We sell ready-built racing craft to flying schools and race clubs. They add their own battery, and often an action camera. They keep asking for a camera-piloted quadcopter in the 5-inch propeller class that their own people can repair beside the track. Plan on 1,000 a year.

It flies on a six-cell pack, 25.2 V full, with an XT60 plug. It has to carry that 220 g pack and a 160 g action camera. I want at least six times its own weight in thrust with all of that aboard, and under 450 g without the pack and action camera. The propellers should reach 30,000 rpm under load, and the structure has to hold 16 N of lift at each motor. With propellers on, it must fit a 340 x 300 mm tray in the clubs' cases. The pilot's camera must tilt by hand from level to 45 degrees up. Flying is outdoors in dry weather, with dust and grass.

Pilots crash all day. A motor that takes a 100 N knock should leave nothing broken. When something does break, people must be able to change a propeller, a bent rotor or one broken corner with hand tools, no soldering, and without stripping the rest. Clubs have drawers full of spares, so keep to the usual patterns: motors on four M3 screws on a 16 mm circle, propellers with a 5 mm bore, flight electronics on M3 holes 30.5 mm square, and a 19 mm wide camera with M2 side threads.

**Design reasoning**

**What the brief asks of each rotor**

I set the empty craft at 400 g. Pack and action camera bring it to 780 g, or 7.7 N. Six times that is 46 N, about 11.5 N a rotor. I aim for 14.5 N, which gives 58 N in all. The payload then presses on the top with 0.38 kg x 58 N / 0.78 kg = 28 N. The frame has two load cases: 16 N up at each motor, and a 100 N knock on a motor.

**Keeping the blades off the body**

The propellers are 128 mm across. A square layout on a 225 mm diagonal puts the motors 159 mm apart each way, and the blades would reach to 15.5 mm from the centreline. The top plate's nose is 20 mm wide on each side at the blades' own height, so they would hit it. I keep the diagonal but spread the motors to 174 mm across and 142.6 mm lengthwise. The discs then pass 46 mm apart across and 14.6 mm lengthwise, and clear the nose by 3 mm.

Filling the tray would allow a diagonal of about 273 mm. That adds 24 mm to each arm's 78 mm lever and a third to its bending stress, so the smaller layout wins.

**Corners that come off alone**

A one-piece lower frame has fewer joints, but one broken arm scraps it all. I use four separate flat arms, 5 mm thick and 12 mm wide, clamped between a bottom plate and a deck of 2.5 mm each. Two M3 screws from below hold each root. One enters a nut pressed into the deck, the other a standoff. With both out, the arm slides away while the other three keep the plates apart. The arm is flat, so turned over it fits the other side.

A top plate stands on six 25 mm and two 32.5 mm aluminium standoffs. Its countersunk heads lie flush under the pack.

**Phenolic plates, carbon-epoxy arms**

The plates and camera cheeks are drilled and routed from phenolic laminate, the arms from carbon-epoxy. At 1,000 craft a year this needs no mould, and a changed outline needs only a new cutter path. Inside corners must suit a 2 mm cutter. The phenolic also insulates beside bare solder pads and does not screen the antennas.

An arm is weakest at its outer screw: (12 - 3.2) x 5² / 6 = 37 mm³. Full lift gives 16 N x 78 mm / 37 mm³ = 34 MPa, about a third of what phenolic bears in bending. The knock gives 210 MPa, and a phenolic arm would break. Carbon-epoxy in the same outline bears about 500 MPa and holds, so the four arms are cut from it. It conducts, but the deck lies between the arms and the boards. It also screens radio, so the range has to be tested. The knock brings 100 N x 78 mm = 7.8 N m to two phenolic plates, through screws only 10 mm apart. Whether the plates keep their grip on the root has to be worked out before release.

Phenolic arms would cost stiffness too. With about 8 GPa and 72 mm free, an arm would yield 2 mm at 16 N. That would lean the rotor inward and leave under 2 mm at the nose. Carbon-epoxy has about 50 GPa, so the arm yields 0.3 mm and leaves 2.8 mm. With some 45 g at its end, it rings near 170 Hz, where phenolic would ring near 70 Hz. In hover the rotors turn at 11,000 / 60 = 183 Hz, close enough to shake the arms. They have to be made thicker than 5 mm to part the two.

**Turning the propeller at 30,000 rpm**

Each propeller needs about 0.17 N m at that speed. A 22 x 7 mm stator giving 5.1 mN m per ampere makes 0.18 N m at its 35 A peak, for seconds only. At 1,855 rpm/V the speed takes 16 V, which leaves room for losses and a sagging pack. On a fresh pack the motor could overrun its current, so the throttle has still to be capped in the speed controller's settings, at 35 A a motor. Hover takes roughly 11,000 rpm and 0.02 N m, well under the lasting 0.07 N m.

Stators, magnets and bearings are bought. Base and bell top are turned and milled from aluminium 7075, and a steel ring carries the magnets' flux. The shaft is turned from 42CrMo4. The knock on top of the propeller nut puts 100 N x 22.8 mm / 6.2 mm³ = 370 MPa on its 4 mm journal, against 750 MPa yield.

Lift pulls the shaft upward. A screw and washer under the lower bearing carry it, steel on steel. An O-ring above the upper bearing takes up end play and presses both bearings against the step between them. The arm's 7 mm bore lets a key reach that screw, so a bent rotor comes out with the stator still wired.

**Blades in moulded polycarbonate**

Milling blades one by one makes no sense at 2,000 of each hand a year, so they are injection moulded. A blade of about 1 g, centred some 30 mm out, pulls 0.001 kg x (3,142 rad/s)² x 0.03 m = 300 N. The blades rise about 1 in 40 outward, so that this pull offsets the bending from lift. Each diagonal pair turns one way, which yaw control needs.

**Camera tilt without a mechanism**

Two laminate cheeks stand in slots of the bottom and top plates and squeeze the camera through M2 screws. A second screw on each side, 6 mm below the pivot, runs in a curved slot whose ends stop it at 0 and 45 degrees. Friction between cheeks and camera holds the setting, and wave washers keep the screws under tension.

**Boards, leads and antennas**

Speed controller and flight controller sit on soft grommets on four M3 screws, open to the air. Every plug on the flight controller has its own number of ways, so none meets the wrong supply. Motor wires run along the arms. Soldered right through, they would keep a broken corner from being changed at the track, so each has an insulated 2 mm plug, held down by the arm's tie. A wire carries current two thirds of the time, so the 35 A peak heats its plug like a steady 29 A. With 1 milliohm of contact that is 0.8 W, which in ten seconds warms 0.45 g of brass by 50 K at most. The 12 AWG battery leads are tied to standoffs and leave through a slot open at the tail, so the top plate lifts off with the plug in place.

The receiver sits in the nose, far from the video transmitter on the tail. A moulded TPU mount holds both antennas behind the body. TPU guards, also moulded, cover the arm ends and carry the landing feet. Metal sleeves pass the motor screws' clamping force through them.

**Order of assembly**

The root screws stand up through the bottom plate and locate arms, deck and standoffs. Motors and guards follow, then speed controller and soldering, motor plugs and their ties, flight controller, radios, camera, top plate, pad and strap. Propellers go on last.

**Check against the brief**

- Tray of 340 x 300 mm: met, 302 x 271 mm.
- 220 g pack and 160 g action camera: strap and pad take the pack. The top plate bears the 28 N, with 28 N x 79 mm / 4 / 14 mm³ = 40 MPa beside its windows. The camera needs the club's own mount, tied through slots and eyes in the top plate and at least 10 mm high to clear the blades. To be tested.
- Under 450 g: planned at 400 g, which is about what the pieces add up to. To be weighed.
- Six times its weight in thrust: about seven and a half by estimate, to be tested. It is for bursts only: even without losses, four motors then draw 4 x 0.17 N m x 3,142 rad/s / 25.2 V = 85 A through a plug rated for 60 A.
- 30,000 rpm: within peak torque by 0.01 N m, to be tested.
- 16 N at each motor: met by the arm, at 34 MPa of about 500. The plates' grip on its root isn't shown for these 1.2 N m either, and has to be worked out. Blade clearance and ringing are to be tested with thicker carbon-epoxy arms before release.
- 100 N knock: missed. The arm and the shaft hold, but the phenolic plates' grip on the arm's root has still to be worked out, and the model has nothing that stiffens it. The upper bearing sees about 300 N and may dent, so it has to be tested under that knock before release.
- Tilt of 0 to 45 degrees: the slots give the range, but by hand is missed, as a key must slacken the camera's screws first. Thumb screws must replace them, unless the buyer allows a key, which is still to be asked.
- Repair without soldering: met for propeller, rotor and arm, whose motor's three plugs pull apart once the arm's tie is cut. The plugs are alike, and two swapped turn the motor backward, which would flip the craft at take-off. After such a repair the motor must first be run without its propeller, and any two plugs changed over if it turns the wrong way. Spare motors come with bare leads, so they need the same plugs before they go to the track. Fitting those takes soldering, so a whole corner stays open until we supply spare motors with plugs on.
- Standard spares and XT60: met, with four M3 motor screws on 16 mm, a 5.05 mm propeller bore, M3 at 30.5 mm and a 19 mm camera on M2 screws.
- Dry outdoor use: the boards are open to dust and wet grass. They need a protective coating, not yet specified, and are then to be tested.

Two more weak spots: the level lens stands 6.5 mm ahead of the cheeks, and the speed controller overhangs the deck by 4.5 mm a side. A crash can reach both, so the cheeks must grow forward and the deck sideways, which the model doesn't show yet.

design.py (build123d, millimetres) builds the pieces and their assembly, and ends with product, the parts list, where each made piece names the folder of its shop programs. Its other words: bodies: what moves as one, the first standing still; joins: how the copies of a body hold; joints: a tree, each at 0 in the pose drawn; holds_by: the pair that keeps a setting, or hand, or load; flexible: thin and springy; stops: copies that meet at the end of a range; cables: drawn only; order: each copy with the way it comes from, and how far; show: about six seconds of the product at work; in_place: wound, tied or threaded where it sits; carries: the load of its use; yearly: how many are made in a year; spec: the ratings, loads, sizes and flows of such a product; drives: what moves each axis; tools: tool points with their payload; balances: it walks, flies, swims or balances; tolerances: datums, sizes and fits that matter, by piece. Part 1 of 2:

FILE: design.py
"""5-inch FPV quadcopter. The nose points to -y, the craft's left to +x; the origin lies on the floor amid the motors."""
import functools
import math

from build123d import *


DIAGONAL = 225
MOTOR_X = 87
MOTOR_Y = math.sqrt((DIAGONAL / 2) ** 2 - MOTOR_X ** 2)
SWEEP = 28  # of the arms from the cross axis
PLATE_T = 2.5
ARM_T = 5
ARM_W = 12
ARM_Z = 5  # underside of the arms
DECK_Z = ARM_Z + ARM_T
DECK_TOP = DECK_Z + PLATE_T
STANDOFF_SHORT = 25
TOP_Z = DECK_TOP + STANDOFF_SHORT
TOP = TOP_Z + PLATE_T
STANDOFF_LONG = TOP_Z - ARM_Z
STANDOFF_D, STANDOFF_WAIST, STANDOFF_END, STANDOFF_CONE = 6, 4.8, 6, 1.5
STANDOFF_TAP, STANDOFF_DRILL = 7, 9  # depths
COUNTERSINK = 6.4  # DIN 7991 M3: the heads lie flush under the pack
M3_CLEAR, M3_CORE, M2_CLEAR = 3.2, 2.5, 2.2
CORNER = 1.1  # least inside radius, for a cutter of 2
NOSE_POST, MID_POST, TAIL_POST = (15.8, -70.5), (10.5, 39.5), (9.5, 80)
ARM_BOLT = (19, 33.5)
PRESS_NUT_HOLE = 4.2  # for a broaching nut M3
ROOT_GAP = 0.1  # from the middle to each arm's butt face
STACK = 30.5  # standard stack pattern, M3
VTX_HOLES, VTX_Y = 20, 62  # standard 20 x 20 pattern, M2
LEAD_Y, LEAD_HOLE = 74.5, (10.4, 9)  # where the battery leads leave the top plate
LEAD_SLOT = 4.8  # from there to the tail: the leads slip out, and the plate comes off with the plug in place
WAIST = 14.2  # half width of the top plate
MOTOR_PCD = 16  # standard motor pattern, four M3
PAD_BORE = 7  # clears the shaft screw
# One side of each outline, as (x, y, corner radius)
PAD_EDGE = [(-16, ARM_W / 2, 9), (-9.5, 10.6, 3), (-3.5, 11, 2.5), (0, 8.4, 1.5), (3.5, 11, 2.5), (9.5, 10.2, 5), (12, 7.4, 2), (19, 5.6, 14)]
PAD_TIP = (27.5, 0, 2.6)
ROOT_LOBE = [(ROOT_GAP, 44.5, 1), (14, 44.5, 3)]  # round the standoff's screw, in the frame's coordinates
LOWER_WAIST = [(24, -37, 4), (24, -30, 4), (19.5, -22, 6), (19.5, 22, 6), (24, 30, 4), (24, 37, 4)]
BOTTOM_EDGE = [(5.5, -83, 1.5), (6.5, -89, 2), (13, -88, 5), (20, -77, 9), (20, -66, 6), (16.5, -61, 6), (16.5, -43, 4), *LOWER_WAIST, (14.5, 45, 3)]
DECK_EDGE = [(14.5, -45, 3), *LOWER_WAIST, (15.5, 46, 6), (14.5, 74, 20), (14.5, 86, 4)]
TOP_EDGE = [(8.6, -71.5, 7.5), (9.6, -80, 0.8), (20, -75.5, 5), (20, -66, 5), (WAIST, -62, 3), (WAIST, -48, 8), (16.5, -40, 9), (WAIST, -32, 8),
            (WAIST, 31, 8), (15.2, 40, 6), (11.5, 48, 8), (11.5, 63, 12), (15, 73, 7), (13, 87, 5), (4.5, 88, 2), (LEAD_SLOT / 2, 84.5, 1.5),
            (LEAD_SLOT / 2, LEAD_Y + LEAD_HOLE[1] / 2, 0.8), (LEAD_HOLE[0] / 2, LEAD_Y + LEAD_HOLE[1] / 2, 1.8), (LEAD_HOLE[0] / 2, LEAD_Y - LEAD_HOLE[1] / 2, 2.5)]
TOP_WINDOWS = [[(2.5, -67.5, 1.6), (7, -66, 1.6), (6.5, -56, 1.3), (2.5, -58.5, 1.3)],  # each with its mirror image
               [(2, -5.5, CORNER), (10, -5.5, CORNER), (10, -21, CORNER)],
               [(2.2, -2.5, CORNER), (10, -2.5, CORNER), (10, 12, CORNER)]]
TOP_MIDDLE_WINDOWS = [[(-8, -24, CORNER), (8, -24, CORNER), (0, -8, CORNER)],
                      [(-7.5, 14, CORNER), (0, -0.5, CORNER), (7.5, 14, CORNER)],
                      [(-7.5, 33, 1.5), (7.5, 33, 1.5), (5.5, 46, 8), (4, 64, 2), (-4, 64, 2), (-5.5, 46, 8)]]
TOP_SLOTS = [(-44.5, 15), (-34.5, 10)]  # (y, length) for the ties of an action camera's mount
TOP_EYES = [(10.5, -60.5), (10.5, -55), (10.5, -49.5)]
SLOT_W = 2.4
BOTTOM_WINDOWS = [[(2, -62, 1.5), (7.5, -62, 1.5), (7.5, -48, 1.5), (2, -48, 1.5)], [(4, 0, 1.5), (14.5, -9.5, 1.5), (14.5, 9.5, 1.5)]]
LOWER_MIDDLE_WINDOWS = [[(0, s * 4, 1.5), (s * 9.5, s * 14.5, 1.5), (-s * 9.5, s * 14.5, 1.5)] for s in (1, -1)]
KEY_HOLE = 4.2  # lets a key reach the stack screws

# ---- Camera, 19 x 19 with an M12 lens, and its cheeks
CAMERA_W, CAMERA_D = 19, 12
CAMERA_Y, CAMERA_Z = -80, 21.5
TILT_RANGE = 45
TILT_PIN = 6  # a second screw on each side, so far under the pivot, runs in a curved slot
LENS_D, LENS_REACH = 14, 19
WAVE_T = 0.5  # wave washers, drawn flat, lock the camera screws; the screws are slackened to set the tilt
TAB_L, TAB_PLAY = 5, 0.15
TOP_TABS, BOTTOM_TABS = [-69], [-76, -57]
CHEEK_X = (CAMERA_W + PLATE_T) / 2
CHEEK_NOSE = [(-83, TOP_Z, 4), (-92.5, 33, 5), (-92.5, 12, 6), (-87, ARM_Z, 2)]
CHEEK_BACK = -49
CHEEK_STEP_Y, CHEEK_STEP = -62.5, 3  # leaves the eyes of the top plate open
CHEEK_WINDOW = [(-66, 13, 2), (-55, 13, 2), (-55, 30, 2), (-62, 30, 2)]

# ---- Motor 2207, 12 slots and 14 magnets; heights from the arm's top
BELL_D, RIM_Z, SEAT_Z, SEAT_D = 29, 18, 24, 10.5
DOME_Z = 20.6  # where the spokes meet the propeller's seat
SPOKES, SPOKE_W = 5, 1.8
WINDOW_IN, WINDOW_OUT = 6, 12.3
RING_D, RING_BORE, RING_Z, RING_H = 28.4, 26.6, 5, 11
SHAFT_PRESS, RING_PRESS = 0.03, 0.04  # interference; the ring sits on a land of 2.5, with retaining compound, at 200 MPa, and 300 in a hot motor
STATOR_D, STATOR_BORE, STATOR_Z, STATOR_H = 22, 11, 6.2, 7
SLOTS, TOOTH_W, YOKE_D, SHOE_T, SLOT_MOUTH = 12, 1.7, 13.4, 0.8, 1.4
COIL_RISE = 1.7
MAGNETS, MAGNET_W, AIR_GAP, GLUE = 14, 4.3, 0.2, 0.02
POCKET_W, POCKET_H = MAGNET_W + 0.1, 1.5  # the teeth between these pockets of the bell space the magnets
BEARING_BORE, BEARING_D, BEARING_W, INNER_RING_D = 4, 9, 4, 5.6  # 684 ZZ P5, width 0 to -0.04
BEARING_Z = (1.5, 12.7)
BEARING_SEAT = BEARING_D - 0.012  # N7: any tighter takes up the balls' play; the preload keeps each ring on the step
TUBE_TOP = BEARING_Z[1] + BEARING_W
FLANGE_D, FLANGE_T, LOBE_W, TUBE_FOOT_D, STEP_BORE = 22, 3.5, 6, 12.4, 8
POCKET_Z = STATOR_Z + STATOR_H
SPIGOT_Z = POCKET_Z - POCKET_H
LEAD_IN = 0.3  # chamfer of seats and bores
HUB_Z, HUB_BORE, HUB_FACE_D, EAVE_Z = 19, 5.5, 9, 16.4  # inside of the bell
PROP_SHAFT, THREAD_L = 5, 13  # M5; the nut clamps any hub from 4 thick
COLLAR_D, JOURNAL_R = 7, 0.4
JOURNAL = BEARING_BORE - 0.014  # f6: the bell slides out of both bearings by hand
# Thrust goes through steel: screw, washer, lower bearing. The O-ring lies over the upper bearing and pushes the same way, so that both bearings
# keep their preload at any thrust: 22 N, and a squeeze of 0.13 at the least with all tolerances against it
O_RING_CORD, O_RING_SQUEEZE, SHIM_T, WASHER_T = 1.5, 0.35, 0.3, 0.5
SHAFT_Z = BEARING_Z[0]
COLLAR_Z = TUBE_TOP + SHIM_T + O_RING_CORD - O_RING_SQUEEZE
SHAFT_SCREW, SHAFT_TAP, SHAFT_DRILL, SHAFT_CORE = 2.5, 5.5, 7.5, 2.05

# ---- Propeller 5.1 x 3.2, three blades: 14.5 N at 30,000 rpm, for 0.17 N m and 34 A
HUB_D, HUB_H, PROP_BORE = 13.5, 7, 5.05  # the standard hub of 5-inch propellers
HUB_FLOOR, HUB_POCKET_W, HUB_POCKET_ARC = 1.3, 1.5, 28
NUT_H, SHAFT_OUT = 6.5, 2  # the thread stands two pitches out of the nylon insert
SHAFT_TOP = SEAT_Z + HUB_H + NUT_H + SHAFT_OUT
BLADES = 3
BLADE_EDGE = 0.7  # thickness at the edges
# radius, leading edge y and z, trailing edge y and z, thickness; for the propeller that turns anticlockwise. The sections' centres rise 1 in 40,
# so that the blade's pull of 300 N cancels the bending by its thrust: 24 MPa where it blends into the hub, 18 further out
BLADE_ROWS = [(3, 5.3, 5.5, -5.3, 1.1, 4.0), (6.5, 5.1, 5.8, -5.7, 1.0, 3.2), (11, 5.3, 6.1, -6.6, 0.9, 2.3), (18, 5.9, 6.4, -8.2, 0.8, 1.7), (27, 5.7, 6.6, -8.7, 1.2, 1.4),
              (36, 5.0, 6.5, -8.8, 1.8, 1.25), (45, 4.3, 6.2, -7.9, 2.7, 1.1), (53, 3.7, 6.0, -6.4, 3.6, 1.05), (59, 3.2, 5.7, -4.4, 4.2, 1.0),
              (62.5, 2.8, 5.65, -2.4, 4.65, 1.0), (64, 2.2, 5.6, -0.8, 5.0, 1.0)]
CAMBER = 0.04
# name: side, end, hand (1 anticlockwise from above), angle of the first blade, angle of the first spoke; each diagonal has one hand,
# which yaw control needs
ROTORS = {"front left": (1, -1, 1, 14, 20), "front right": (-1, -1, -1, -140, -4), "rear right": (-1, 1, 1, -128, 8), "rear left": (1, 1, -1, 11, -2)}

# ---- Soft pieces
SOLE_T, BUMPER_T, BUMPER_H, BUMPER_FROM, GUARD_PLAY = 2, 1.5, 3, 12.5, 0.1
FOOT_X, FOOT_D = 15.5, 5
SOLE_FROM = 0.5  # the sole lies under the outer two screws only
LIMITER_D, LIMITER_HEAD, LIMITER_HEAD_T = 4.6, 7, 0.5  # these two screws clamp the motor through metal sleeves as long as the sole is thick
SLEEVE_D, SLEEVE_H, MOUNT_T, SOFT_GRIP = 9.4, 8, 2.4, 0.3  # tail mount
CLIP_X, CLIP_W, CLIP_L, RIB_W, RIB_H = 8.5, 5, 6.8, 2, 3
ANTENNA_Y, ANTENNA_Z, ANTENNA_SPAN, ANTENNA_HUB = 93.5, 16.8, 142, 4
ANTENNA_TIE_X = 3.8
STUBBY_Y, STUBBY_D, STUBBY_H, STUBBY_STEM = 105, 11, 14, 3
CUP_WALL, CUP_H, CUP_FLOOR, CUP_HOLE = 1.5, 8, 1.2, 8  # the antenna's plug passes the hole
GRIP_W, GRIP_FROM, GRIP_TO, GRIP_T, GRIP_R = 27, -31.5, 33, 4, 2
GRIP_WINDOW, GRIP_WINDOW_Y = (18, 26), -3.5
STRAP_W, STRAP_Y, STRAP_T = 15, 18, 1  # it pulls the pack's middle onto the pad, 15 ahead of the pad's end
BUCKLE_X, BUCKLE_DROP, BUCKLE_WIRE, BUCKLE_L = 21.5, 4, 1.6, 7
TIE_W, TIE_T, TIE_AT, TIE_SLOT = 2.5, 1, -27, (3.2, 1.5)
BULLET_FROM, BULLET_TO, BULLET_D, BULLET_BORE = -36, -20, 3.4, 2  # insulated plugs in each motor's three wires, side by side on the arm

# ---- Electronics
BOARD_T, GROMMET_HOLE, GROMMET_D, GROMMET_LIP = 1.6, 4, 6, 3
GROMMET_H = BOARD_T + 2 * GROMMET_LIP  # drawn free; the lock nuts press them by about a tenth
NUT_M3_H = 2.4
ESC_Z = DECK_TOP + NUT_M3_H + GROMMET_LIP
FC_Z = ESC_Z + GROMMET_H
ESC_W, ESC_FRONT, ESC_BACK, BOARD_R = 48, -25, 27, 3
FC_W = 39
PHASE_X, PHASE_PITCH, PHASE_HOLE = 21.6, 5.8, 2.1
BATTERY_PAD, BATTERY_HOLE = (6.8, 23.7), 3.2
CAP_D, CAP_L, CAP_Y, CAP_PITCH, CAP_LEG, CAP_HOLE = 10, 16, 30, 5, 0.6, 0.9
CAP_Z = ESC_Z + BOARD_T + CAP_LEG  # the can lies 2.6 over the deck, and 2.2 with the grommets pressed
CAP_PAD = (8, 14, 3)  # foam, sticky on both faces, which carries the can
SOCKET_H, SOCKET_L, PLUG_OUT = 2.9, 4.3, 2  # JST SH, 1.0 pitch
# sockets: the middle of the mouth, and the way that it faces (0 is -y)
HARNESS_X, SOCKET_BACK = -4.5, 0.7
ESC_SOCKET = ((HARNESS_X, ESC_FRONT + SOCKET_BACK), 0)
# The flight controller's sockets and their ways: no two alike, so that no plug meets the wrong supply
FC_SOCKETS = {"esc": ((HARNESS_X, SOCKET_BACK - FC_W / 2), 0), "camera": ((6, SOCKET_BACK - FC_W / 2), 0),
              "video": ((5, FC_W / 2 - SOCKET_BACK), 180), "radio": ((SOCKET_BACK - FC_W / 2, -6), 270)}
WAYS = {"camera": 3, "radio": 4, "video": 5}
VTX_W, VTX_H = 27, 6
RECEIVER = (12, 18, 4)
RECEIVER_Y, RECEIVER_TIE_Y = -60, -57  # in the nose, far from the transmitter's heat and field
MMCX_Y, MMCX_REACH, MMCX_BOOT = 3.5, 6.5, 13  # the video antenna's socket, from the transmitter's middle, and the angled plug in it
COAX_D = 1.2
WIRE_D, LEAD_D = 1.8, 4.2  # 20 and 12 AWG, silicone
WIRE_PITCH = WIRE_D + 0.05
BULLET_PITCH = BULLET_D - 0.1  # the tie presses their soft sleeves together
BUNDLE_W, BUNDLE_H = 3 * BULLET_PITCH + 0.15, BULLET_D
LEAD_TIE_Z, LEAD_RISE = 27, 40  # each battery lead is tied to a standoff, which it passes at this height and slope
PLUG_W, PLUG_T, PLUG_L, PLUG_DEPTH, COLLAR_L, PLUG_PITCH = 16, 8.2, 12, 7.5, 7, 7.2  # XT60
PLUG_AT, PLUG_LEAN, PLUG_TWIST = (1.8, LEAD_Y, 64), -19, 35

ON_FLOOR = (Align.CENTER, Align.CENTER, Align.MIN)


def both_sides(x, y):
    return [(x, y), (-x, y)]


def four_corners(x, y):
    return [(x, y), (-x, y), (-x, -y), (x, -y)]


def mirrored(corners):
    return [(-x, y, r) for x, y, r in reversed(corners)]


def rounded(corners):
    """A face through corners (x, y, radius)."""
    with BuildSketch() as shape:
        area = sum(a[0] * b[1] - b[0] * a[1] for a, b in zip(corners, corners[1:] + corners[:1]))
        Polygon(*[c[:2] for c in (corners if area > 0 else corners[::-1])], align=None)
        for x, y, r in corners:
            if r:
                fillet(shape.vertices().sort_by_distance((x, y, 0))[0], r)
    return shape.sketch


def half_section(points):
    """The face (radius, z) that is revolved about z."""
    return Plane.XZ * rounded([(*p, 0)[:3] for p in points])


def tab_slot():
    """The slot for a cheek's tab; its round ends stand off the tab's corners as far as its sides do."""
    r = PLATE_T / 2 + TAB_PLAY
    with BuildSketch() as slot:
        SlotCenterToCenter(TAB_L + 2 * TAB_PLAY - 2 * math.sqrt(r ** 2 - (PLATE_T / 2) ** 2), 2 * r, rotation=90)
    return slot.sketch


def on_arm(x, y):
    """A point of the frame in the coordinates of the rear left arm."""
    v = Vector(x - MOTOR_X, y - MOTOR_Y).rotate(Axis.Z, -SWEEP)
    return v.X, v.Y


def arm_edge_y(x, side):
    """Where the rear left arm's front (-1) or rear (1) edge crosses x."""
    return MOTOR_Y + (x - MOTOR_X) * math.tan(math.radians(SWEEP)) + side * ARM_W / 2 / math.cos(math.radians(SWEEP))


def pad_corners():
    return [*[(x, -y, r) for x, y, r in PAD_EDGE], PAD_TIP, *PAD_EDGE[::-1]]


# ---------------------------------------------------------------- frame
def make_arm():
    """Origin on the motor's axis, in the middle of the thickness: turned over, it is the other side's arm."""
    root = [(17, arm_edge_y(17, 1), 3), *ROOT_LOBE[::-1], (ROOT_GAP, arm_edge_y(ROOT_GAP, -1), 1)]
    with BuildPart() as arm:
        with BuildSketch():
            add(rounded(pad_corners() + [(*on_arm(x, y), r) for x, y, r in root]))
            Circle(PAD_BORE / 2, mode=Mode.SUBTRACT)
            with PolarLocations(MOTOR_PCD / 2, 4, 45), Locations((0, 0)):
                Circle(M3_CLEAR / 2, mode=Mode.SUBTRACT)
            with Locations(on_arm(*ARM_BOLT), on_arm(*MID_POST)):
                Circle(M3_CLEAR / 2, mode=Mode.SUBTRACT)
        extrude(amount=ARM_T / 2, both=True)
    return arm.part


def make_bottom_plate():
    with BuildPart() as plate:
        with BuildSketch():
            add(rounded(BOTTOM_EDGE + mirrored(BOTTOM_EDGE)))
            for window in BOTTOM_WINDOWS + [mirrored(w) for w in BOTTOM_WINDOWS] + LOWER_MIDDLE_WINDOWS:
                add(rounded(window), mode=Mode.SUBTRACT)
            with Locations([p for y in BOTTOM_TABS for p in both_sides(CHEEK_X, y)]):
                add(tab_slot(), mode=Mode.SUBTRACT)
            with Locations(four_corners(*ARM_BOLT) + four_corners(*MID_POST) + both_sides(*NOSE_POST)):
                Circle(M3_CLEAR / 2, mode=Mode.SUBTRACT)
            with GridLocations(STACK, STACK, 2, 2):
                Circle(KEY_HOLE / 2, mode=Mode.SUBTRACT)
        extrude(amount=PLATE_T)
    return plate.part


def make_deck():
    """Clamps the arms' roots from above, and runs on to the tail."""
    with BuildPart() as deck:
        with BuildSketch():
            add(rounded(DECK_EDGE + mirrored(DECK_EDGE)))
            for window in [BOTTOM_WINDOWS[1], mirrored(BOTTOM_WINDOWS[1])] + LOWER_MIDDLE_WINDOWS:
                add(rounded(window), mode=Mode.SUBTRACT)
            with Locations(four_corners(*MID_POST) + four_corners(STACK / 2, STACK / 2) + both_sides(*TAIL_POST)):
                Circle(M3_CLEAR / 2, mode=Mode.SUBTRACT)
            with Locations(four_corners(*ARM_BOLT)):
                Circle(PRESS_NUT_HOLE / 2, mode=Mode.SUBTRACT)
            with Locations((0, VTX_Y)):
                RectangleRounded(VTX_HOLES / 2, VTX_HOLES, 3, mode=Mode.SUBTRACT)  # air for the video transmitter
                with GridLocations(VTX_HOLES, VTX_HOLES, 2, 2):
                    Circle(M2_CLEAR / 2, mode=Mode.SUBTRACT)
        extrude(amount=PLATE_T)
    return deck.part


def make_top_plate():
    with BuildPart() as plate:
        with BuildSketch():
            add(rounded(TOP_EDGE + mirrored(TOP_EDGE)))
            for window in TOP_WINDOWS + [mirrored(w) for w in TOP_WINDOWS] + TOP_MIDDLE_WINDOWS:
                add(rounded(window), mode=Mode.SUBTRACT)
            for y, length in TOP_SLOTS:
                with Locations((0, y)):
                    SlotOverall(length, SLOT_W, mode=Mode.SUBTRACT)
            with Locations([p for y in TOP_TABS for p in both_sides(CHEEK_X, y)]):
                add(tab_slot(), mode=Mode.SUBTRACT)
            with Locations([p for eye in TOP_EYES for p in both_sides(*eye)]):
                Circle(M2_CLEAR / 2, mode=Mode.SUBTRACT)
        extrude(amount=PLATE_T)
        with Locations([(*p, PLATE_T) for p in SHORT_POSTS + LONG_POSTS]):
            CounterSinkHole(M3_CLEAR / 2, COUNTERSINK / 2, counter_sink_angle=90)
    return plate.part


def make_cheek():
    """Lies flat: its x is the frame's y, its y the frame's z."""
    def tab(at, edge, out):  # with a relief on both sides, so that the shoulder seats
        side = [(TAB_L / 2 + SLOT_W, edge, 0), (TAB_L / 2 + SLOT_W, edge - out * 1.3, CORNER), (TAB_L / 2, edge - out * 1.3, CORNER), (TAB_L / 2, edge + out * PLATE_T, 0.5)]
        return [(at + out * x, z, r) for x, z, r in side + mirrored(side)]

    corners = list(CHEEK_NOSE)
    for at in BOTTOM_TABS:
        corners += tab(at, ARM_Z, -1)
    corners += [(CHEEK_BACK, ARM_Z, 1), (CHEEK_BACK, TOP_Z - CHEEK_STEP, 1), (CHEEK_STEP_Y, TOP_Z - CHEEK_STEP, 1.5), (CHEEK_STEP_Y, TOP_Z, 0.5)]
    for at in TOP_TABS:
        corners += tab(at, TOP_Z, 1)
    with BuildPart() as cheek:
        with BuildSketch():
            add(rounded(corners))
            add(rounded(CHEEK_WINDOW), mode=Mode.SUBTRACT)
            with Locations((CAMERA_Y, CAMERA_Z)):
                Circle(M2_CLEAR / 2, mode=Mode.SUBTRACT)
            play = math.degrees((M2_CLEAR - 2) / 2 / TILT_PIN)  # the slot's ends are the stops
            SlotArc(CenterArc((CAMERA_Y, CAMERA_Z), TILT_PIN, -90 - play, 2 * play - TILT_RANGE, mode=Mode.PRIVATE), M2_CLEAR, mode=Mode.SUBTRACT)
        extrude(amount=PLATE_T / 2, both=True)
    return cheek.part


def standoff(length):
    """Both ends are knurled, to be held against the screws."""
    r, waist = STANDOFF_D / 2, STANDOFF_WAIST / 2
    end = [(0, STANDOFF_DRILL + 0.75), (M3_CORE / 2, STANDOFF_DRILL), (M3_CORE / 2, STANDOFF_TAP), (1.5, STANDOFF_TAP), (1.5, 0.2), (1.7, 0),
           (r - 0.2, 0), (r, 0.2), (r, STANDOFF_END), (waist, STANDOFF_END + STANDOFF_CONE)]
    with BuildPart() as post:
        revolve(half_section(end + [(x, length - z) for x, z in reversed(end)]), Axis.Z)
    return post.part


def make_short_standoff():
    return standoff(STANDOFF_SHORT)


def make_long_standoff():
    return standoff(STANDOFF_LONG)


def make_arm_guard():
    """A sole under the motor pad, a bumper round its point and a landing foot. Origin on the motor's axis, at the arm's underside."""
    pad = rounded([(-22, -ARM_W / 2, 0), *pad_corners(), (-22, ARM_W / 2, 0)])
    with BuildSketch() as bumper:
        offset(pad, BUMPER_T + GUARD_PLAY)
        split(bisect_by=Plane.YZ.offset(BUMPER_FROM))
    with BuildSketch() as seat:
        offset(pad, GUARD_PLAY)
    with BuildPart() as guard:
        with BuildSketch():
            add(pad)
            split(bisect_by=Plane.YZ.offset(SOLE_FROM))
            add(bumper.sketch)
        extrude(amount=-SOLE_T)
        extrude(bumper.sketch - seat.sketch, BUMPER_H, dir=(0, 0, 1))
        with Locations((FOOT_X, 0, -ARM_Z)):
            Cone(FOOT_D / 2 - 0.8, FOOT_D / 2, ARM_Z - SOLE_T, align=ON_FLOOR)
        Hole(PAD_BORE / 2)
        with Locations(Plane.XY.offset(-SOLE_T)), PolarLocations(MOTOR_PCD / 2, 2, -45, 180):
            Hole(LIMITER_D / 2)
            Cylinder(LIMITER_HEAD / 2 + GUARD_PLAY, LIMITER_HEAD_T, align=ON_FLOOR, mode=Mode.SUBTRACT)
    return guard.part


def make_tail_mount():
    """Two sleeves on the rear standoffs, two clips and the ties' slots for the T antenna, and a cup for the video antenna. Origin on the deck, between the standoffs."""
    x, back, z, cup = TAIL_POST[0], ANTENNA_Y - TAIL_POST[1], ANTENNA_Z - DECK_TOP, STUBBY_Y - TAIL_POST[1]
    edge = [(x + 2, -1, 0), (x + 2, back + CLIP_L / 2 + 1, 2), (STUBBY_D / 2, cup + 1, 0)]
    bore, lip, cup_bore = (STANDOFF_D - SOFT_GRIP) / 2, (STANDOFF_WAIST + SOFT_GRIP) / 2, (STUBBY_D - SOFT_GRIP) / 2
    with BuildPart() as sleeve_bore:  # its lip closes into the standoff's waist
        revolve(half_section([(0, 0), (bore, 0), (bore, STANDOFF_END + 0.4), (lip, STANDOFF_END + 1.2), (lip, SLEEVE_H), (0, SLEEVE_H)]), Axis.Z)
    with BuildPart() as mount:
        extrude(rounded(edge + mirrored(edge)), MOUNT_T)
        with BuildSketch(Plane.XY.offset(MOUNT_T)):
            with Locations(both_sides(CLIP_X, back)):
                RectangleRounded(CLIP_W, CLIP_L, 0.5)
        extrude(amount=z - MOUNT_T + 2, taper=1)
        with BuildSketch(Plane.XY.offset(MOUNT_T)):  # ribs from the sleeves to the cup
            for side in (1, -1):
                with Locations((side * CLIP_X, back / 2)):
                    Rectangle(RIB_W, back)
                with Locations((side * (CLIP_X + cup_bore) / 2, (back + cup) / 2)):
                    Rectangle(RIB_W, cup - back - 2, rotation=side * math.degrees(math.atan2(CLIP_X - cup_bore, cup - back)))
        extrude(amount=RIB_H)
        with Locations(both_sides(x, 0)):
            Cone(SLEEVE_D / 2, SLEEVE_D / 2 - 0.2, SLEEVE_H, align=ON_FLOOR)
            add(sleeve_bore.part, mode=Mode.SUBTRACT)
        with Locations((0, cup)):
            Cone(cup_bore + CUP_WALL + 0.2, cup_bore + CUP_WALL, CUP_H, align=ON_FLOOR)
            Hole(CUP_HOLE / 2)
            with Locations((0, 0, CUP_FLOOR)):
                Cylinder(cup_bore, CUP_H, align=ON_FLOOR, mode=Mode.SUBTRACT)
        with BuildSketch(Plane.YZ):
            with Locations((back, z)):
                Circle((ANTENNA_HUB - SOFT_GRIP) / 2)
                Rectangle(ANTENNA_HUB - 3 * SOFT_GRIP, 4, align=(Align.CENTER, Align.MIN))
        extrude(amount=x + 3, both=True, mode=Mode.SUBTRACT)
        with BuildSketch():
            with Locations((0, back)), GridLocations(2 * ANTENNA_TIE_X, ANTENNA_HUB + TIE_SLOT[1], 2, 2):
                Rectangle(*TIE_SLOT)
        extrude(amount=MOUNT_T, mode=Mode.SUBTRACT)
    return mount.part


def make_grip_pad():
    with BuildPart() as pad:
        with BuildSketch():
            with Locations((0, (GRIP_FROM + GRIP_TO) / 2)):
                RectangleRounded(GRIP_W, GRIP_TO - GRIP_FROM, GRIP_R)
            with Locations((0, GRIP_WINDOW_Y)):
                RectangleRounded(*GRIP_WINDOW, GRIP_R, mode=Mode.SUBTRACT)
        extrude(amount=GRIP_T)
    return pad.part


def make_strap():
    """Stowed: wound round top plate and pad, the buckle's sewn eye hanging at the left, clear of the stack. Origin in the middle of the plate's underside."""
    t, pitch, right, left = STRAP_T, STRAP_T + 0.1, WAIST + STRAP_T / 2, -WAIST - STRAP_T / 2
    top, eye = PLATE_T + GRIP_T + t / 2, (BUCKLE_X, -BUCKLE_DROP)
    corners = []
    for layer in (0, pitch):
        corners += [(right + layer, top + layer, 1.5 + layer), (right + layer, -t / 2 - layer, 0.6 + layer), (left - layer, -t / 2 - layer, 0.6 + layer), (left - layer, top + layer + pitch, 1.5 + layer + pitch)]
    corners += [(right + 2 * pitch, top + 2 * pitch, 1.5 + 2 * pitch)]
    with BuildPart() as strap:
        with BuildSketch(Plane.XZ):
            with BuildLine() as turns:
                Polyline((-GRIP_W / 2 + 2, top), *[c[:2] for c in corners], eye)
                for x, z, r in corners:
                    fillet(turns.vertices().sort_by_distance((x, z, 0))[0], r)
            trace(line_width=t)
            with Locations(eye):
                Circle(BUCKLE_WIRE / 2 + t)
                Circle(BUCKLE_WIRE / 2, mode=Mode.SUBTRACT)
        extrude(amount=STRAP_W / 2, both=True)
    return strap.part


def make_buckle():
    """A ring of wire, through which the strap is pulled tight and laid back on itself. Origin in the middle of the bar that is sewn in."""
    with BuildPart() as buckle:
        with BuildSketch(Plane.YZ, mode=Mode.PRIVATE) as ring:
            with Locations((0, -BUCKLE_L / 2)):
                RectangleRounded(STRAP_W + 2 * BUCKLE_WIRE, BUCKLE_L, BUCKLE_WIRE)
        with BuildSketch(Plane.XZ):
            Circle(BUCKLE_WIRE / 2)
        sweep(path=ring.sketch.wire())
    return buckle.part


def make_motor_plugs():
    """A motor's three bullet plugs in their sockets, each under heat-shrink, drawn as one piece; the wires are drawn right through. Origin on the arm's top, at the motor's axis."""
    with BuildPart() as plugs:
        with BuildSketch(Plane.YZ.offset(BULLET_FROM)):
            with Locations([(k * BULLET_PITCH, BULLET_D / 2) for k in (-1, 0, 1)]):
                Circle(BULLET_D / 2)
                Circle(BULLET_BORE / 2, mode=Mode.SUBTRACT)
        extrude(amount=BULLET_TO - BULLET_FROM)
    return plugs.part


# ---------------------------------------------------------------- motor
def make_motor_base():
    r, seat, step, tube = FLANGE_D / 2, BEARING_SEAT / 2, STEP_BORE / 2, (STATOR_BORE - 2 * GLUE) / 2
    with BuildPart() as base:
        revolve(half_section([(seat + LEAD_IN, 0), (r, 0), (r, FLANGE_T), (TUBE_FOOT_D / 2, FLANGE_T), (TUBE_FOOT_D / 2, STATOR_Z), (tube, STATOR_Z), (tube, TUBE_TOP - LEAD_IN),
                              (tube - LEAD_IN, TUBE_TOP), (seat + LEAD_IN, TUBE_TOP), (seat, TUBE_TOP - LEAD_IN), (seat, BEARING_Z[1]), (step, BEARING_Z[1]),
                              (step, BEARING_Z[0] + BEARING_W), (seat, BEARING_Z[0] + BEARING_W), (seat, LEAD_IN)]), Axis.Z)
        with BuildSketch():  # open between the four feet, for air and the wires
            with PolarLocations(0, 4):
                add(base_gap())
        extrude(amount=FLANGE_T, mode=Mode.SUBTRACT)
        with PolarLocations(MOTOR_PCD / 2, 4, 45):
            Cylinder(1.5, FLANGE_T, align=ON_FLOOR, mode=Mode.SUBTRACT)
    return base.part


def base_gap():
    root = LOBE_W / math.sqrt(2)
    return rounded([(root, 0, 5.2), (FLANGE_D, root - FLANGE_D, 0), (FLANGE_D, FLANGE_D - root, 0)])


def bell_window():
    """The opening between two spokes, about +x."""
    with BuildSketch() as window:
        Circle(WINDOW_OUT)
        Circle(WINDOW_IN, mode=Mode.SUBTRACT)
        with PolarLocations(0, SPOKES, 180 / SPOKES):
            Rectangle(BELL_D, SPOKE_W, align=(Align.MIN, Align.CENTER), mode=Mode.SUBTRACT)
        fillet(window.vertices(), 1.2)
    return window.faces().sort_by(Axis.X)[-1]


def make_bell_top():
    r, spigot, bore, rim = BELL_D / 2, (RING_BORE + RING_PRESS) / 2, HUB_BORE / 2, RING_Z + RING_H
    with BuildPart() as bell:
        revolve(half_section([(WINDOW_OUT, SPIGOT_Z), (spigot - LEAD_IN, SPIGOT_Z), (spigot, SPIGOT_Z + LEAD_IN), (spigot, rim), (r, rim), (r, RIM_Z - 0.7), (r - 0.7, RIM_Z),
                              (WINDOW_OUT + 0.5, RIM_Z), (SEAT_D / 2, DOME_Z), (SEAT_D / 2, SEAT_Z), (bore, SEAT_Z), (bore, HUB_Z + LEAD_IN), (bore + LEAD_IN, HUB_Z),
                              (HUB_FACE_D / 2, HUB_Z), (WINDOW_OUT, EAVE_Z)]), Axis.Z)
        with BuildSketch(Plane.XY.offset(EAVE_Z)):
            with PolarLocations(0, SPOKES, 180 / SPOKES):
                add(bell_window())
        extrude(amount=SEAT_Z - EAVE_Z, mode=Mode.SUBTRACT)
        with BuildSketch(Plane.XY.offset(SPIGOT_Z)):
            with PolarLocations(RING_BORE / 2, MAGNETS):
                Rectangle(4, POCKET_W)
        extrude(amount=POCKET_H, mode=Mode.SUBTRACT)
    return bell.part


def make_flux_ring():
    r, bore = RING_D / 2, RING_BORE / 2
    with BuildPart() as ring:
        revolve(half_section([(bore, 0), (r - LEAD_IN, 0), (r, LEAD_IN), (r, RING_H), (bore + LEAD_IN, RING_H), (bore, RING_H - LEAD_IN)]), Axis.Z)
    return ring.part


def make_shaft():
    """Quenched and tempered steel, 750 MPa yield: a knock of 100 N on the nut puts 370 MPa on the journal. M5 at the top, tapped M2.5 at the foot."""
    journal, seat, stud = JOURNAL / 2, (HUB_BORE + SHAFT_PRESS) / 2, PROP_SHAFT / 2
    with BuildPart() as shaft:
        revolve(half_section([(0, SHAFT_Z + SHAFT_DRILL + 0.6), (SHAFT_CORE / 2, SHAFT_Z + SHAFT_DRILL), (SHAFT_CORE / 2, SHAFT_Z + SHAFT_TAP), (SHAFT_SCREW / 2, SHAFT_Z + SHAFT_TAP),
                              (SHAFT_SCREW / 2, SHAFT_Z + 0.1), (SHAFT_SCREW / 2 + 0.1, SHAFT_Z), (journal - LEAD_IN, SHAFT_Z), (journal, SHAFT_Z + LEAD_IN),
                              (journal, COLLAR_Z, JOURNAL_R), (COLLAR_D / 2, COLLAR_Z), (COLLAR_D / 2, HUB_Z), (seat, HUB_Z), (seat, SEAT_Z - 0.6), (stud, SEAT_Z - 0.1),
                              (stud, SHAFT_TOP - 0.6), (stud - 0.6, SHAFT_TOP), (0, SHAFT_TOP)]), Axis.Z)
    return shaft.part


@functools.cache
def make_stator_core():
    with BuildPart() as core:
        with BuildSketch():
            Circle(STATOR_D / 2)
            Circle(STATOR_D / 2 - SHOE_T, mode=Mode.SUBTRACT)
            with PolarLocations(STATOR_D / 2, SLOTS, 180 / SLOTS):
                Rectangle(3 * SHOE_T, SLOT_MOUTH, mode=Mode.SUBTRACT)
            with PolarLocations(0, SLOTS):
                Rectangle(STATOR_D / 2 - SHOE_T / 2, TOOTH_W, align=(Align.MIN, Align.CENTER))
            Circle(YOKE_D / 2)
            Circle(STATOR_BORE / 2, mode=Mode.SUBTRACT)
        extrude(amount=STATOR_H)
    return core.part


def make_winding():
    """Twelve coils, and the ring of wire that links them."""
    inner, outer = YOKE_D / 2 + 0.05, STATOR_D / 2 - SHOE_T - 0.35
    with BuildPart() as coil:
        for r in (inner, outer):
            width = 2 * r * math.tan(math.pi / SLOTS) - 0.3
            with BuildSketch(Plane.YZ.offset(r)):
                with Locations((0, STATOR_H / 2)):
                    RectangleRounded(width, STATOR_H + 2 * COIL_RISE, width * 0.42)
        loft()
        with Locations((0, 0, STATOR_H / 2)):
            Box(STATOR_D, TOOTH_W, STATOR_H, mode=Mode.SUBTRACT)
    with BuildPart() as winding:
        with PolarLocations(0, SLOTS):
            add(coil.part)
        revolve(half_section([(inner + 0.3, -1.4), (inner + 1, -1.4), (inner + 1, -0.6), (inner + 0.3, -0.6)]), Axis.Z)
    return winding.part


def make_magnet():
    inner, outer = STATOR_D / 2 + AIR_GAP, RING_BORE / 2 - GLUE
    with BuildPart() as magnet:
        with BuildSketch():
            Circle(outer)
            Circle(inner, mode=Mode.SUBTRACT)
            Rectangle(RING_BORE, MAGNET_W, align=(Align.MIN, Align.CENTER), mode=Mode.INTERSECT)
        extrude(amount=STATOR_H)
    return magnet.part


def make_inner_ring():
    with BuildPart() as ring:
        Cylinder(INNER_RING_D / 2, BEARING_W, align=ON_FLOOR)
        Hole(BEARING_BORE / 2)
    return ring.part


def make_outer_ring():
    """With its balls and shields."""
    r, lip, shield = BEARING_D / 2, STEP_BORE / 2 - 0.15, INNER_RING_D / 2 + 0.1
    with BuildPart() as ring:
        revolve(half_section([(lip, 0), (r, 0), (r, BEARING_W), (lip, BEARING_W), (lip, BEARING_W - 0.3), (shield, BEARING_W - 0.3), (shield, 0.3), (lip, 0.3)]), Axis.Z)
    return ring.part


def make_o_ring():
    with BuildPart() as ring:
        Torus((BEARING_BORE + O_RING_CORD) / 2, O_RING_CORD / 2)
    return ring.part


def make_bearing_shim():
    """Keeps the O-ring off the bearing's shield."""
    with BuildPart() as shim:
        Cylinder(COLLAR_D / 2, SHIM_T, align=ON_FLOOR)
        Hole(BEARING_BORE / 2 + 0.02)
    return shim.part


def make_shaft_washer():
    with BuildPart() as washer:
        Cylinder(3, WASHER_T, align=ON_FLOOR)
        Hole(1.35)
    return washer.part


# ---------------------------------------------------------------- propeller
def blade_line(row, side):
    """Points across the blade at one radius, from the leading edge back: its upper (1) or lower (-1) face, or its mean line (0)."""
    x, y0, z0, y1, z1, thick = row
    chord = math.hypot(y1 - y0, z1 - z0)
    steep = chord / (y0 - y1)
    points = []
    for u in (0, 0.1, 0.3, 0.5, 0.75, 1):
        swell = math.sin(math.pi * u ** 0.7)
        half = (BLADE_EDGE + (thick - BLADE_EDGE) * swell) / 2 * steep
        points.append(Vector(x, y0 + (y1 - y0) * u, z0 + (z1 - z0) * u + 4 * CAMBER * chord * u * (1 - u) + side * half))
    return points


def blade_section(row):
    upper, lower = blade_line(row, 1), blade_line(row, -1)
    with BuildLine() as section:
        Spline(upper)
        Line(upper[-1], lower[-1])
        Spline(lower[::-1])
        Line(lower[0], upper[0])
    return Face(section.wire())


@functools.cache
def make_ccw_propeller():
    with BuildPart() as blade:
        loft([blade_section(row) for row in BLADE_ROWS])
    r, bore = HUB_D / 2, PROP_BORE / 2
    with BuildPart() as propeller:
        revolve(half_section([(bore, 0), (r, 0), (r - 0.15, HUB_H), (bore + 0.1, HUB_H)]), Axis.Z)
        with PolarLocations(0, BLADES):
            add(blade.part)
        with BuildSketch(Plane.XY.offset(HUB_H)):  # the hub is cored between the blades
            with PolarLocations(0, BLADES, 180 / BLADES):
                SlotArc(CenterArc((0, 0), (r + bore) / 2, -HUB_POCKET_ARC / 2, HUB_POCKET_ARC, mode=Mode.PRIVATE), HUB_POCKET_W)
        extrude(amount=HUB_FLOOR - HUB_H, taper=1, mode=Mode.SUBTRACT)
    return propeller.part


def make_cw_propeller():
    with BuildPart() as propeller:
        add(mirror(make_ccw_propeller(), Plane.XZ, mode=Mode.PRIVATE))
    return propeller.part


# ---------------------------------------------------------------- fasteners
def socket_screw(d, length, head, key, depth):
    """head: its outline (radius, z), from the bearing face up."""
    tip, top = 0.12 * d, head[-1][1]
    with BuildPart() as screw:
        revolve(half_section([(0, -length), (d / 2 - tip, -length), (d / 2, tip - length), (d / 2, 0), *head, (0, top)]), Axis.Z)
        with BuildSketch(Plane.XY.offset(top)):
            RegularPolygon(key / 2, 6, major_radius=False)
        extrude(amount=-depth, mode=Mode.SUBTRACT)
    return screw.part


def make_button_screw(length):
    return socket_screw(3, length, [(2.85, 0), (2.85, 0.25), (2.6, 0.7), (2, 1.25), (1.25, 1.65)], 2, 1.05)


def make_top_screw():
    """DIN 7991 M3 x 8. Origin in the head's top."""
    with BuildPart() as screw:
        revolve(half_section([(0, -8), (1.15, -8), (1.5, -7.65), (1.5, -1.7), (3, -0.2), (3, 0), (0, 0)]), Axis.Z)
        with BuildSketch():
            RegularPolygon(1, 6, major_radius=False)
        extrude(amount=-1.2, mode=Mode.SUBTRACT)
    return screw.part


def make_shaft_screw():
    return socket_screw(SHAFT_SCREW, 5, [(2.35, 0), (2.35, 0.2), (2.1, 0.6), (1.6, 1.1), (1, 1.4)], 1.5, 0.9)


def make_m2_screw():
    return socket_screw(2, 5, [(1.9, 0), (1.9, 1.8), (1.75, 2)], 1.5, 1)


def hexagon_nut(d, flats, height, crown=0, flange=0):
    """crown: height of the collar with the nylon insert; flange: its diameter."""
    corner = flats / math.sqrt(3)
    with BuildPart() as nut:
        with BuildSketch():
            RegularPolygon(flats / 2, 6, major_radius=False)
        extrude(amount=height - crown)
        revolve(half_section([(0, 0), (flats / 2, 0), (corner + 0.1, 0.35), (corner + 0.1, height - crown - 0.35), (flats / 2, height - crown), (0, height - crown)]), Axis.Z, mode=Mode.INTERSECT)
        if crown:
            revolve(half_section([(0, height - crown), (flats * 0.47, height - crown), (flats * 0.47, height, d / 6), (0, height)]), Axis.Z)
        if flange:
            revolve(half_section([(0, 0), (flange / 2, 0), (flange / 2, 0.6), (flats / 2 - 0.1, 1.3), (0, 1.3)]), Axis.Z)
        Hole(d / 2)
    return nut.part


def make_press_nut():
    """Broaching nut."""
    with BuildPart() as nut:
        Cylinder(2.8, 1.5, align=ON_FLOOR)
        with BuildSketch():
            Circle(PRESS_NUT_HOLE / 2 + 0.04)
            with PolarLocations(PRESS_NUT_HOLE / 2 + 0.04, 18):
                Rectangle(0.25, 0.25, rotation=45, mode=Mode.SUBTRACT)
        extrude(amount=-1.5)
        Hole(1.5)
    return nut.part


def make_guard_sleeve():
    """Origin under its head."""
    with BuildPart() as sleeve:
        Cylinder(LIMITER_HEAD / 2, LIMITER_HEAD_T, align=ON_FLOOR)
        Cylinder(LIMITER_D / 2, SOLE_T, align=ON_FLOOR)
        Hole(M3_CLEAR / 2)
    return sleeve.part


def cable_tie(inside, outside, head):
    """Closed round a bundle that runs along x; corners as (y, z, radius); head: where its lock sits."""
    with BuildPart() as tie:
        with BuildSketch(Plane.YZ):
            add(rounded(outside))
            add(rounded(inside), mode=Mode.SUBTRACT)
        extrude(amount=TIE_W / 2, both=True)
        with Locations(head):
            Box(4.5, 4.5, 3)
    return tie.part


def make_arm_tie():
    """Origin on the arm's underside."""
    w, t, top = ARM_W / 2, TIE_T, ARM_T + BUNDLE_H
    inside = [(w, 0, 0), (w, ARM_T, 0), (BUNDLE_W / 2 - 0.5, top, 1)]
    outside = [(w + t, -t, t), (w + t, ARM_T + 0.6 * t, t), (BUNDLE_W / 2 - 0.2, top + t, 2)]
    return cable_tie(inside + mirrored(inside), outside + mirrored(outside), (0, 0, -1.5))


def make_lead_tie():
    """Round a standoff's waist and the battery lead that crosses it."""
    w, h, t = (STANDOFF_WAIST + LEAD_D) / 2, 3.25, TIE_T
    return cable_tie([(*p, 2.3) for p in four_corners(w, h)], [(*p, 2.3 + t) for p in four_corners(w + t, h + t)], (0, 0, h + 1.5))


def make_wave_washer():
    with BuildPart() as washer:
        Cylinder(2.5, WAVE_T, align=ON_FLOOR)
        Hole(M2_CLEAR / 2)
    return washer.part


def make_receiver_tie():
    """Round the receiver and the web between the bottom plate's nose windows. Origin on the plate's underside."""
    w, t, web, top = RECEIVER[0] / 2, TIE_T, BOTTOM_WINDOWS[0][0][0], PLATE_T + RECEIVER[2]
    inside = [(web, 0, 0), (w, PLATE_T, 0), (w, top, 0)]
    outside = [(web + 0.3 * t, -t, t), (w + t, PLATE_T - 0.55 * t, t), (w + t, top + t, t)]
    return cable_tie(inside + mirrored(inside), outside + mirrored(outside), (0, 0, top + 1.5))


def make_antenna_tie():
    """Round the T antenna's hub and through two slots of the tail mount. Origin on the mount's underside."""
    r, t, top = ANTENNA_HUB / 2, TIE_T, ANTENNA_Z - DECK_TOP + ANTENNA_HUB / 2
    inside = [(r, 0, 0), (r, top, r - 0.1)]
    outside = [(r + t, -t, t), (r + t, top + t, r + t - 0.1)]
    return cable_tie(inside + mirrored(inside), outside + mirrored(outside), (0, 0, -1.5))


# ---------------------------------------------------------------- electronics
def stack_board(width, front, back):
    with BuildPart() as board:
        with BuildSketch():
            with Locations((0, (front + back) / 2)):
                RectangleRounded(width, back - front, BOARD_R)
            with GridLocations(STACK, STACK, 2, 2):
                Circle(GROMMET_HOLE / 2, mode=Mode.SUBTRACT)
        extrude(amount=BOARD_T)
    return board.part


def make_speed_controller():
    with BuildPart() as board:
        add(stack_board(ESC_W, ESC_FRONT, ESC_BACK))
        with GridLocations(2 * PHASE_X, PHASE_PITCH, 2, 6):
            Hole(PHASE_HOLE / 2)
        with Locations(both_sides(*BATTERY_PAD)):
            Hole(BATTERY_HOLE / 2)
        with Locations(both_sides(CAP_PITCH / 2, BATTERY_PAD[1])):
            Hole(CAP_HOLE / 2)
    return board.part


def make_flight_controller():
    return stack_board(FC_W, -FC_W / 2, FC_W / 2)


def make_grommet():
    r, neck = GROMMET_D / 2, GROMMET_HOLE / 2
    lower = [(1.5, 0), (r - 0.6, 0), (r, GROMMET_LIP - 1), (r, GROMMET_LIP), (neck, GROMMET_LIP)]
    with BuildPart() as grommet:
        revolve(half_section(lower + [(x, GROMMET_H - z) for x, z in reversed(lower)]), Axis.Z)
    return grommet.part


def make_socket(ways):
    """JST SH side-entry socket. Origin on the board, in the middle of the mouth, which faces -y."""
    with BuildPart() as socket:
        Box(ways + 2, SOCKET_L, SOCKET_H, align=(Align.CENTER, Align.MIN, Align.MIN))
        with Locations((0, 0, SOCKET_H / 2)):
            Box(ways + 0.8, 3, 1.9, align=(Align.CENTER, Align.MIN, Align.CENTER), mode=Mode.SUBTRACT)
    return socket.part


def make_plug(ways):
    """JST SH plug, with the origin of its socket."""
    with BuildPart() as plug:
        with Locations((0, 0, SOCKET_H / 2)):
            Box(ways + 0.84, 3, 1.9, align=(Align.CENTER, Align.MIN, Align.CENTER))  # its side ribs grip
            Box(ways + 2, PLUG_OUT, 2.6, align=(Align.CENTER, Align.MAX, Align.CENTER))
    return plug.part


def make_capacitor():
    """Lies along +y; its legs run toward -y, and are bent down through the board."""
    reach, drop = CAP_Y - BATTERY_PAD[1], CAP_Z - ESC_Z + 0.8
    with BuildPart() as capacitor:
        with Locations(Plane.XZ):
            Cylinder(CAP_D / 2, CAP_L, align=(Align.CENTER, Align.CENTER, Align.MAX))
        fillet(capacitor.edges().filter_by(GeomType.CIRCLE), 0.7)
        for x, _ in both_sides(CAP_PITCH / 2, 0):
            with BuildLine(mode=Mode.PRIVATE) as leg:
                FilletPolyline((x, 0, 0), (x, -reach, 0), (x, -reach, -drop), radius=CAP_LEG)
            with BuildSketch(Plane.XZ):
                with Locations((x, 0)):
                    Circle(CAP_LEG / 2)
            sweep(path=leg.wire())
    return capacitor.part


def make_capacitor_pad():
    """As the can presses it. Origin on the deck."""
    with BuildPart() as pad:
        Box(*CAP_PAD, align=ON_FLOOR)
        with Locations(Plane((0, 0, CAP_Z - DECK_TOP), z_dir=(0, 1, 0))):
            Cylinder(CAP_D / 2, CAP_L, mode=Mode.SUBTRACT)
    return pad.part


def make_camera_case():
    """Origin on the tilt axis; it looks along -y."""
    with BuildPart() as case:
        Box(CAMERA_W, CAMERA_D, CAMERA_W)
        fillet(case.edges().filter_by(Axis.Y), 1.5)
        chamfer(case.faces().sort_by(Axis.Y)[0].edges(), 0.8)
        with Locations(Plane.XZ.offset(CAMERA_D / 2)):
            Cylinder(7.5, 3, align=ON_FLOOR)  # lens holder
            Cylinder(6, 12, mode=Mode.SUBTRACT)
            with GridLocations(CAMERA_W - 5, CAMERA_W - 5, 2, 2):  # the sunk heads of the four screws that close it
                Cylinder(1.3, 1.2, mode=Mode.SUBTRACT)
                Cylinder(0.5, 2.4, mode=Mode.SUBTRACT)
        with Locations((0, 3.2, 0)):
            Box(CAMERA_W - 2, 3, CAMERA_W - 2, mode=Mode.SUBTRACT)  # room for the sensor's board
        with Locations((0, 1, 0)):
            Box(10, 2, 10, mode=Mode.SUBTRACT)
        with Locations([Plane((s * CAMERA_W / 2, 0, z), z_dir=(s, 0, 0)) for s in (1, -1) for z in (0, -TILT_PIN)]):
            Hole(1, 3.2)
    return case.part


def make_camera_sensor():
    with BuildPart() as sensor:
        with Locations((0, 2.2, 0)):
            Box(CAMERA_W - 2, 1, CAMERA_W - 2)
        with Locations((0, 1.2, 0)):
            Box(8, 1, 8)
    return sensor.part


def make_camera_lens():
    r = LENS_D / 2
    with BuildPart() as lens:
        revolve(Plane.XY * rounded([(0, -1, 0), (6, -1, 0), (6, 6 - LENS_REACH, 0), (r, 5 - LENS_REACH, 0), (r, -LENS_REACH, 0.6), (5.4, -LENS_REACH, 0), (4.2, 1.2 - LENS_REACH, 0), (0, 1.2 - LENS_REACH, 0)]), Axis.Y)
    return lens.part


def make_camera_glass():
    with BuildPart() as glass:
        with BuildSketch():
            with BuildLine():
                Polyline((0, 0.2 - LENS_REACH), (0, 1.2 - LENS_REACH), (4.2, 1.2 - LENS_REACH))
                RadiusArc((4.2, 1.2 - LENS_REACH), (0, 0.2 - LENS_REACH), 9.4)
            make_face()
        revolve(axis=Axis.Y)
    return glass.part

def make_video_transmitter():
    """A board in a finned aluminium case."""
    with BuildPart() as case:
        with BuildSketch():
            RectangleRounded(VTX_W, VTX_W, 2)
        extrude(amount=VTX_H)
        with Locations((0, 0, VTX_H)), GridLocations(2.4, 0, 7, 1):
            Box(1.2, VTX_W, 2, mode=Mode.SUBTRACT)
        with GridLocations(VTX_HOLES, VTX_HOLES, 2, 2):
            Cylinder(1, 4, align=ON_FLOOR, mode=Mode.SUBTRACT)
        with Locations(Plane((VTX_W / 2, MMCX_Y, VTX_H / 2), z_dir=(1, 0, 0))):
            Hole(1.2, 2)  # MMCX socket
    return case.part


def make_antenna_plug():
    """The angled MMCX plug of the video antenna's lead, its boot pointing forward. Origin at the socket's mouth."""
    with BuildPart() as plug:
        with Locations(Plane.YZ):
            Cylinder(1.2, 4)
            Cylinder(1.7, MMCX_REACH, align=ON_FLOOR)
        with Locations(MMCX_AXIS):
            Cylinder(2, MMCX_BOOT, align=ON_FLOOR)
        fillet(plug.edges().filter_by(GeomType.CIRCLE).sort_by(Axis.Y)[-1], 0.7)
    return plug.part


def make_video_antenna():
    """A circularly polarised radiator in a plastic cap; the lead leaves by the stem. Origin under the cap."""
    r, stem = STUBBY_D / 2, STUBBY_STEM / 2
    with BuildPart() as antenna:
        revolve(half_section([(0, -STUBBY_STEM), (stem, -STUBBY_STEM), (stem, 0), (r, 0, 0.5), (r, STUBBY_H, 2.5), (0, STUBBY_H)]), Axis.Z)
    return antenna.part


def make_receiver():
    """A board in heat-shrink sleeving."""
    with BuildPart() as receiver:
        Box(*RECEIVER, align=ON_FLOOR)
        fillet(receiver.edges().filter_by(Axis.X), 1.2)
    return receiver.part


def make_t_antenna():
    r, half = ANTENNA_HUB / 2, ANTENNA_SPAN / 2
    with BuildPart() as antenna:
        revolve(rounded([(-19, 0, 0), (19, 0, 0), (19, 1.2, 0), (12, r, 0), (-12, r, 0), (-19, 1.2, 0)]), Axis.X)
        with Locations(Plane.XZ):
            Cylinder(1.5, 7, align=ON_FLOOR)  # where the coaxial lead leaves
        for side in (1, -1):
            with Locations(Plane((side * 18, 0, 0), z_dir=(side, 0.08, 0))):
                Cylinder(0.7, half - 18, align=ON_FLOOR)
                with Locations((0, 0, half - 21)):
                    Cylinder(0.95, 6)
    return antenna.part


def xt60_outline(less):
    """Minus is at the chamfered end."""
    w, t = PLUG_W / 2 - less, PLUG_T / 2 - less
    return rounded([(-w, -t, 0.5), (-w, t, 0.5), (w - 2.6, t, 0.5), (w, t - 2.6, 0.5), (w, 2.6 - t, 0.5), (w - 2.6, -t, 0.5)])


def make_battery_plug():
    """XT60 shroud. Origin where the leads leave the collar."""
    with BuildPart() as plug:
        extrude(Plane.XY.offset(COLLAR_L) * xt60_outline(0), PLUG_L)
        extrude(Plane.XY.offset(COLLAR_L + PLUG_L) * xt60_outline(0.8), -PLUG_DEPTH, mode=Mode.SUBTRACT)
        with Locations([(*p, COLLAR_L) for p in both_sides(PLUG_PITCH / 2, 0)]):
            add(make_plug_pin(), mode=Mode.SUBTRACT)
        with Locations((-1, 0, COLLAR_L + 2.2)), GridLocations(0, PLUG_T, 1, 2), Locations([(0, 0, dz) for dz in (-1.2, 0, 1.2)]):
            Box(PLUG_W / 2, 0.6, 0.6, mode=Mode.SUBTRACT)  # grooves for the fingers
    return plug.part


def make_plug_pin():
    """Its band is moulded into the shroud's floor."""
    with BuildPart() as pin:
        revolve(half_section([(0, 0), (1.75, 0), (1.75, 1.5), (2.2, 1.5), (2.2, 3), (1.75, 3), (1.75, PLUG_L - 1, 0.8), (0, PLUG_L - 1)]), Axis.Z)
    return pin.part


def make_plug_collar():
    with BuildPart() as collar:
        loft([xt60_outline(0.4), Plane.XY.offset(COLLAR_L) * xt60_outline(0)])
    return collar.part


# ---------------------------------------------------------------- places
def motor_place(name):
    """On the arm's top, x outward along the arm."""
    side, end = ROTORS[name][:2]
    return Location((side * MOTOR_X, end * MOTOR_Y, DECK_Z), math.degrees(math.atan2(end * math.sin(math.radians(SWEEP)), side * math.cos(math.radians(SWEEP)))))


def rotor_place(name, z, angle):
    side, end = ROTORS[name][:2]
    return Location((side * MOTOR_X, end * MOTOR_Y, DECK_Z + z), angle)


def socket_place(socket, board_z):
    return Location((*socket[0], board_z + BOARD_T), socket[1])


UPSIDE_DOWN = Rot(180, 0, 0)
CAMERA = Location((0, CAMERA_Y, CAMERA_Z))
CAMERA_SCREWS = [CAMERA * Pos(side * (CAMERA_W / 2 + PLATE_T), 0, z) * Rot(0, side * 90, 0) for z in (0, -TILT_PIN) for side in (1, -1)]
BATTERY_PLUG = Pos(PLUG_AT) * Rot(0, PLUG_LEAN, 0) * Rot(0, 0, PLUG_TWIST)
MOTORS = [motor_place(name) for name in ROTORS]
STACK_SCREWS = four_corners(STACK / 2, STACK / 2)
SHORT_POSTS, LONG_POSTS = four_corners(*MID_POST) + both_sides(*TAIL_POST), both_sides(*NOSE_POST)
EIGHT_WAY = [socket_place(ESC_SOCKET, ESC_Z), socket_place(FC_SOCKETS["esc"], FC_Z)]
SOCKETS = {name: socket_place(FC_SOCKETS[name], FC_Z) for name in WAYS}
GUARD_SCREWS = [place * Rot(0, 0, angle) * Pos(MOTOR_PCD / 2, 0, -ARM_T - SOLE_T) for place in MOTORS for angle in (45, -45)]
MMCX = Location((VTX_W / 2, VTX_Y + MMCX_Y, DECK_TOP + VTX_H / 2))
MMCX_AXIS = Location(Plane((MMCX_REACH, 2.5, 0.3), z_dir=(-0.05, -1, -0.12)))

if __name__ == "__main__":
    arm, cheek, guard, arm_tie, lead_tie, wave_washer = make_arm(), make_cheek(), make_arm_guard(), make_arm_tie(), make_lead_tie(), make_wave_washer()
    short_standoff, long_standoff, press_nut, grommet = make_short_standoff(), make_long_standoff(), make_press_nut(), make_grommet()
    base, core, winding, inner_ring, outer_ring = make_motor_base(), make_stator_core(), make_winding(), make_inner_ring(), make_outer_ring()
    bell, flux_ring, magnet, shaft = make_bell_top(), make_flux_ring(), make_magnet(), make_shaft()
    o_ring, shaft_washer, shaft_screw, m2_screw, plug_pin = make_o_ring(), make_shaft_washer(), make_shaft_screw(), make_m2_screw(), make_plug_pin()
    ccw, cw = make_ccw_propeller(), make_cw_propeller()
    button = {length: make_button_screw(length) for length in (8, 10, 12, 16, 25)}
    propeller_nut, stack_nut, lock_nut = hexagon_nut(PROP_SHAFT, 8, NUT_H, 2.2, 9.6), hexagon_nut(3, 5.5, NUT_M3_H), hexagon_nut(3, 5.5, 4, 1.6)
    socket_8, plug_8, top_screw, guard_sleeve = make_socket(8), make_plug(8), make_top_screw(), make_guard_sleeve()
    shim, motor_plugs, antenna_tie = make_bearing_shim(), make_motor_plugs(), make_antenna_tie()
    assembly = Compound(children=[
        Location((0, 0, ARM_Z - PLATE_T)) * make_bottom_plate(),  # Bottom plate-1
        *[place * Location((0, 0, -ARM_T / 2), (0 if r[0] == r[1] else 180, 0, 0)) * arm for place, r in zip(MOTORS, ROTORS.values())],  # Arm
        Location((0, 0, DECK_Z)) * make_deck(),  # Deck-1
        Location((0, 0, TOP_Z)) * make_top_plate(),  # Top plate-1
        *[Location(Plane.YZ.offset(side * CHEEK_X)) * cheek for side in (1, -1)],  # Camera cheek
        *[Location((*p, DECK_TOP)) * short_standoff for p in SHORT_POSTS],  # Short standoff
        *[Location((*p, ARM_Z)) * long_standoff for p in LONG_POSTS],  # Long standoff
        *[Location((*p, DECK_TOP)) * press_nut for p in four_corners(*ARM_BOLT)],  # Press nut
        *[Location((*p, ARM_Z - PLATE_T)) * UPSIDE_DOWN * button[12] for p in four_corners(*ARM_BOLT)],  # Arm screw, thread lock
        *[Location((*p, ARM_Z - PLATE_T)) * UPSIDE_DOWN * button[16] for p in four_corners(*MID_POST)],  # Root screw, thread lock
        *[Location((*p, ARM_Z - PLATE_T)) * UPSIDE_DOWN * button[8] for p in LONG_POSTS],  # Plate screw, thread lock
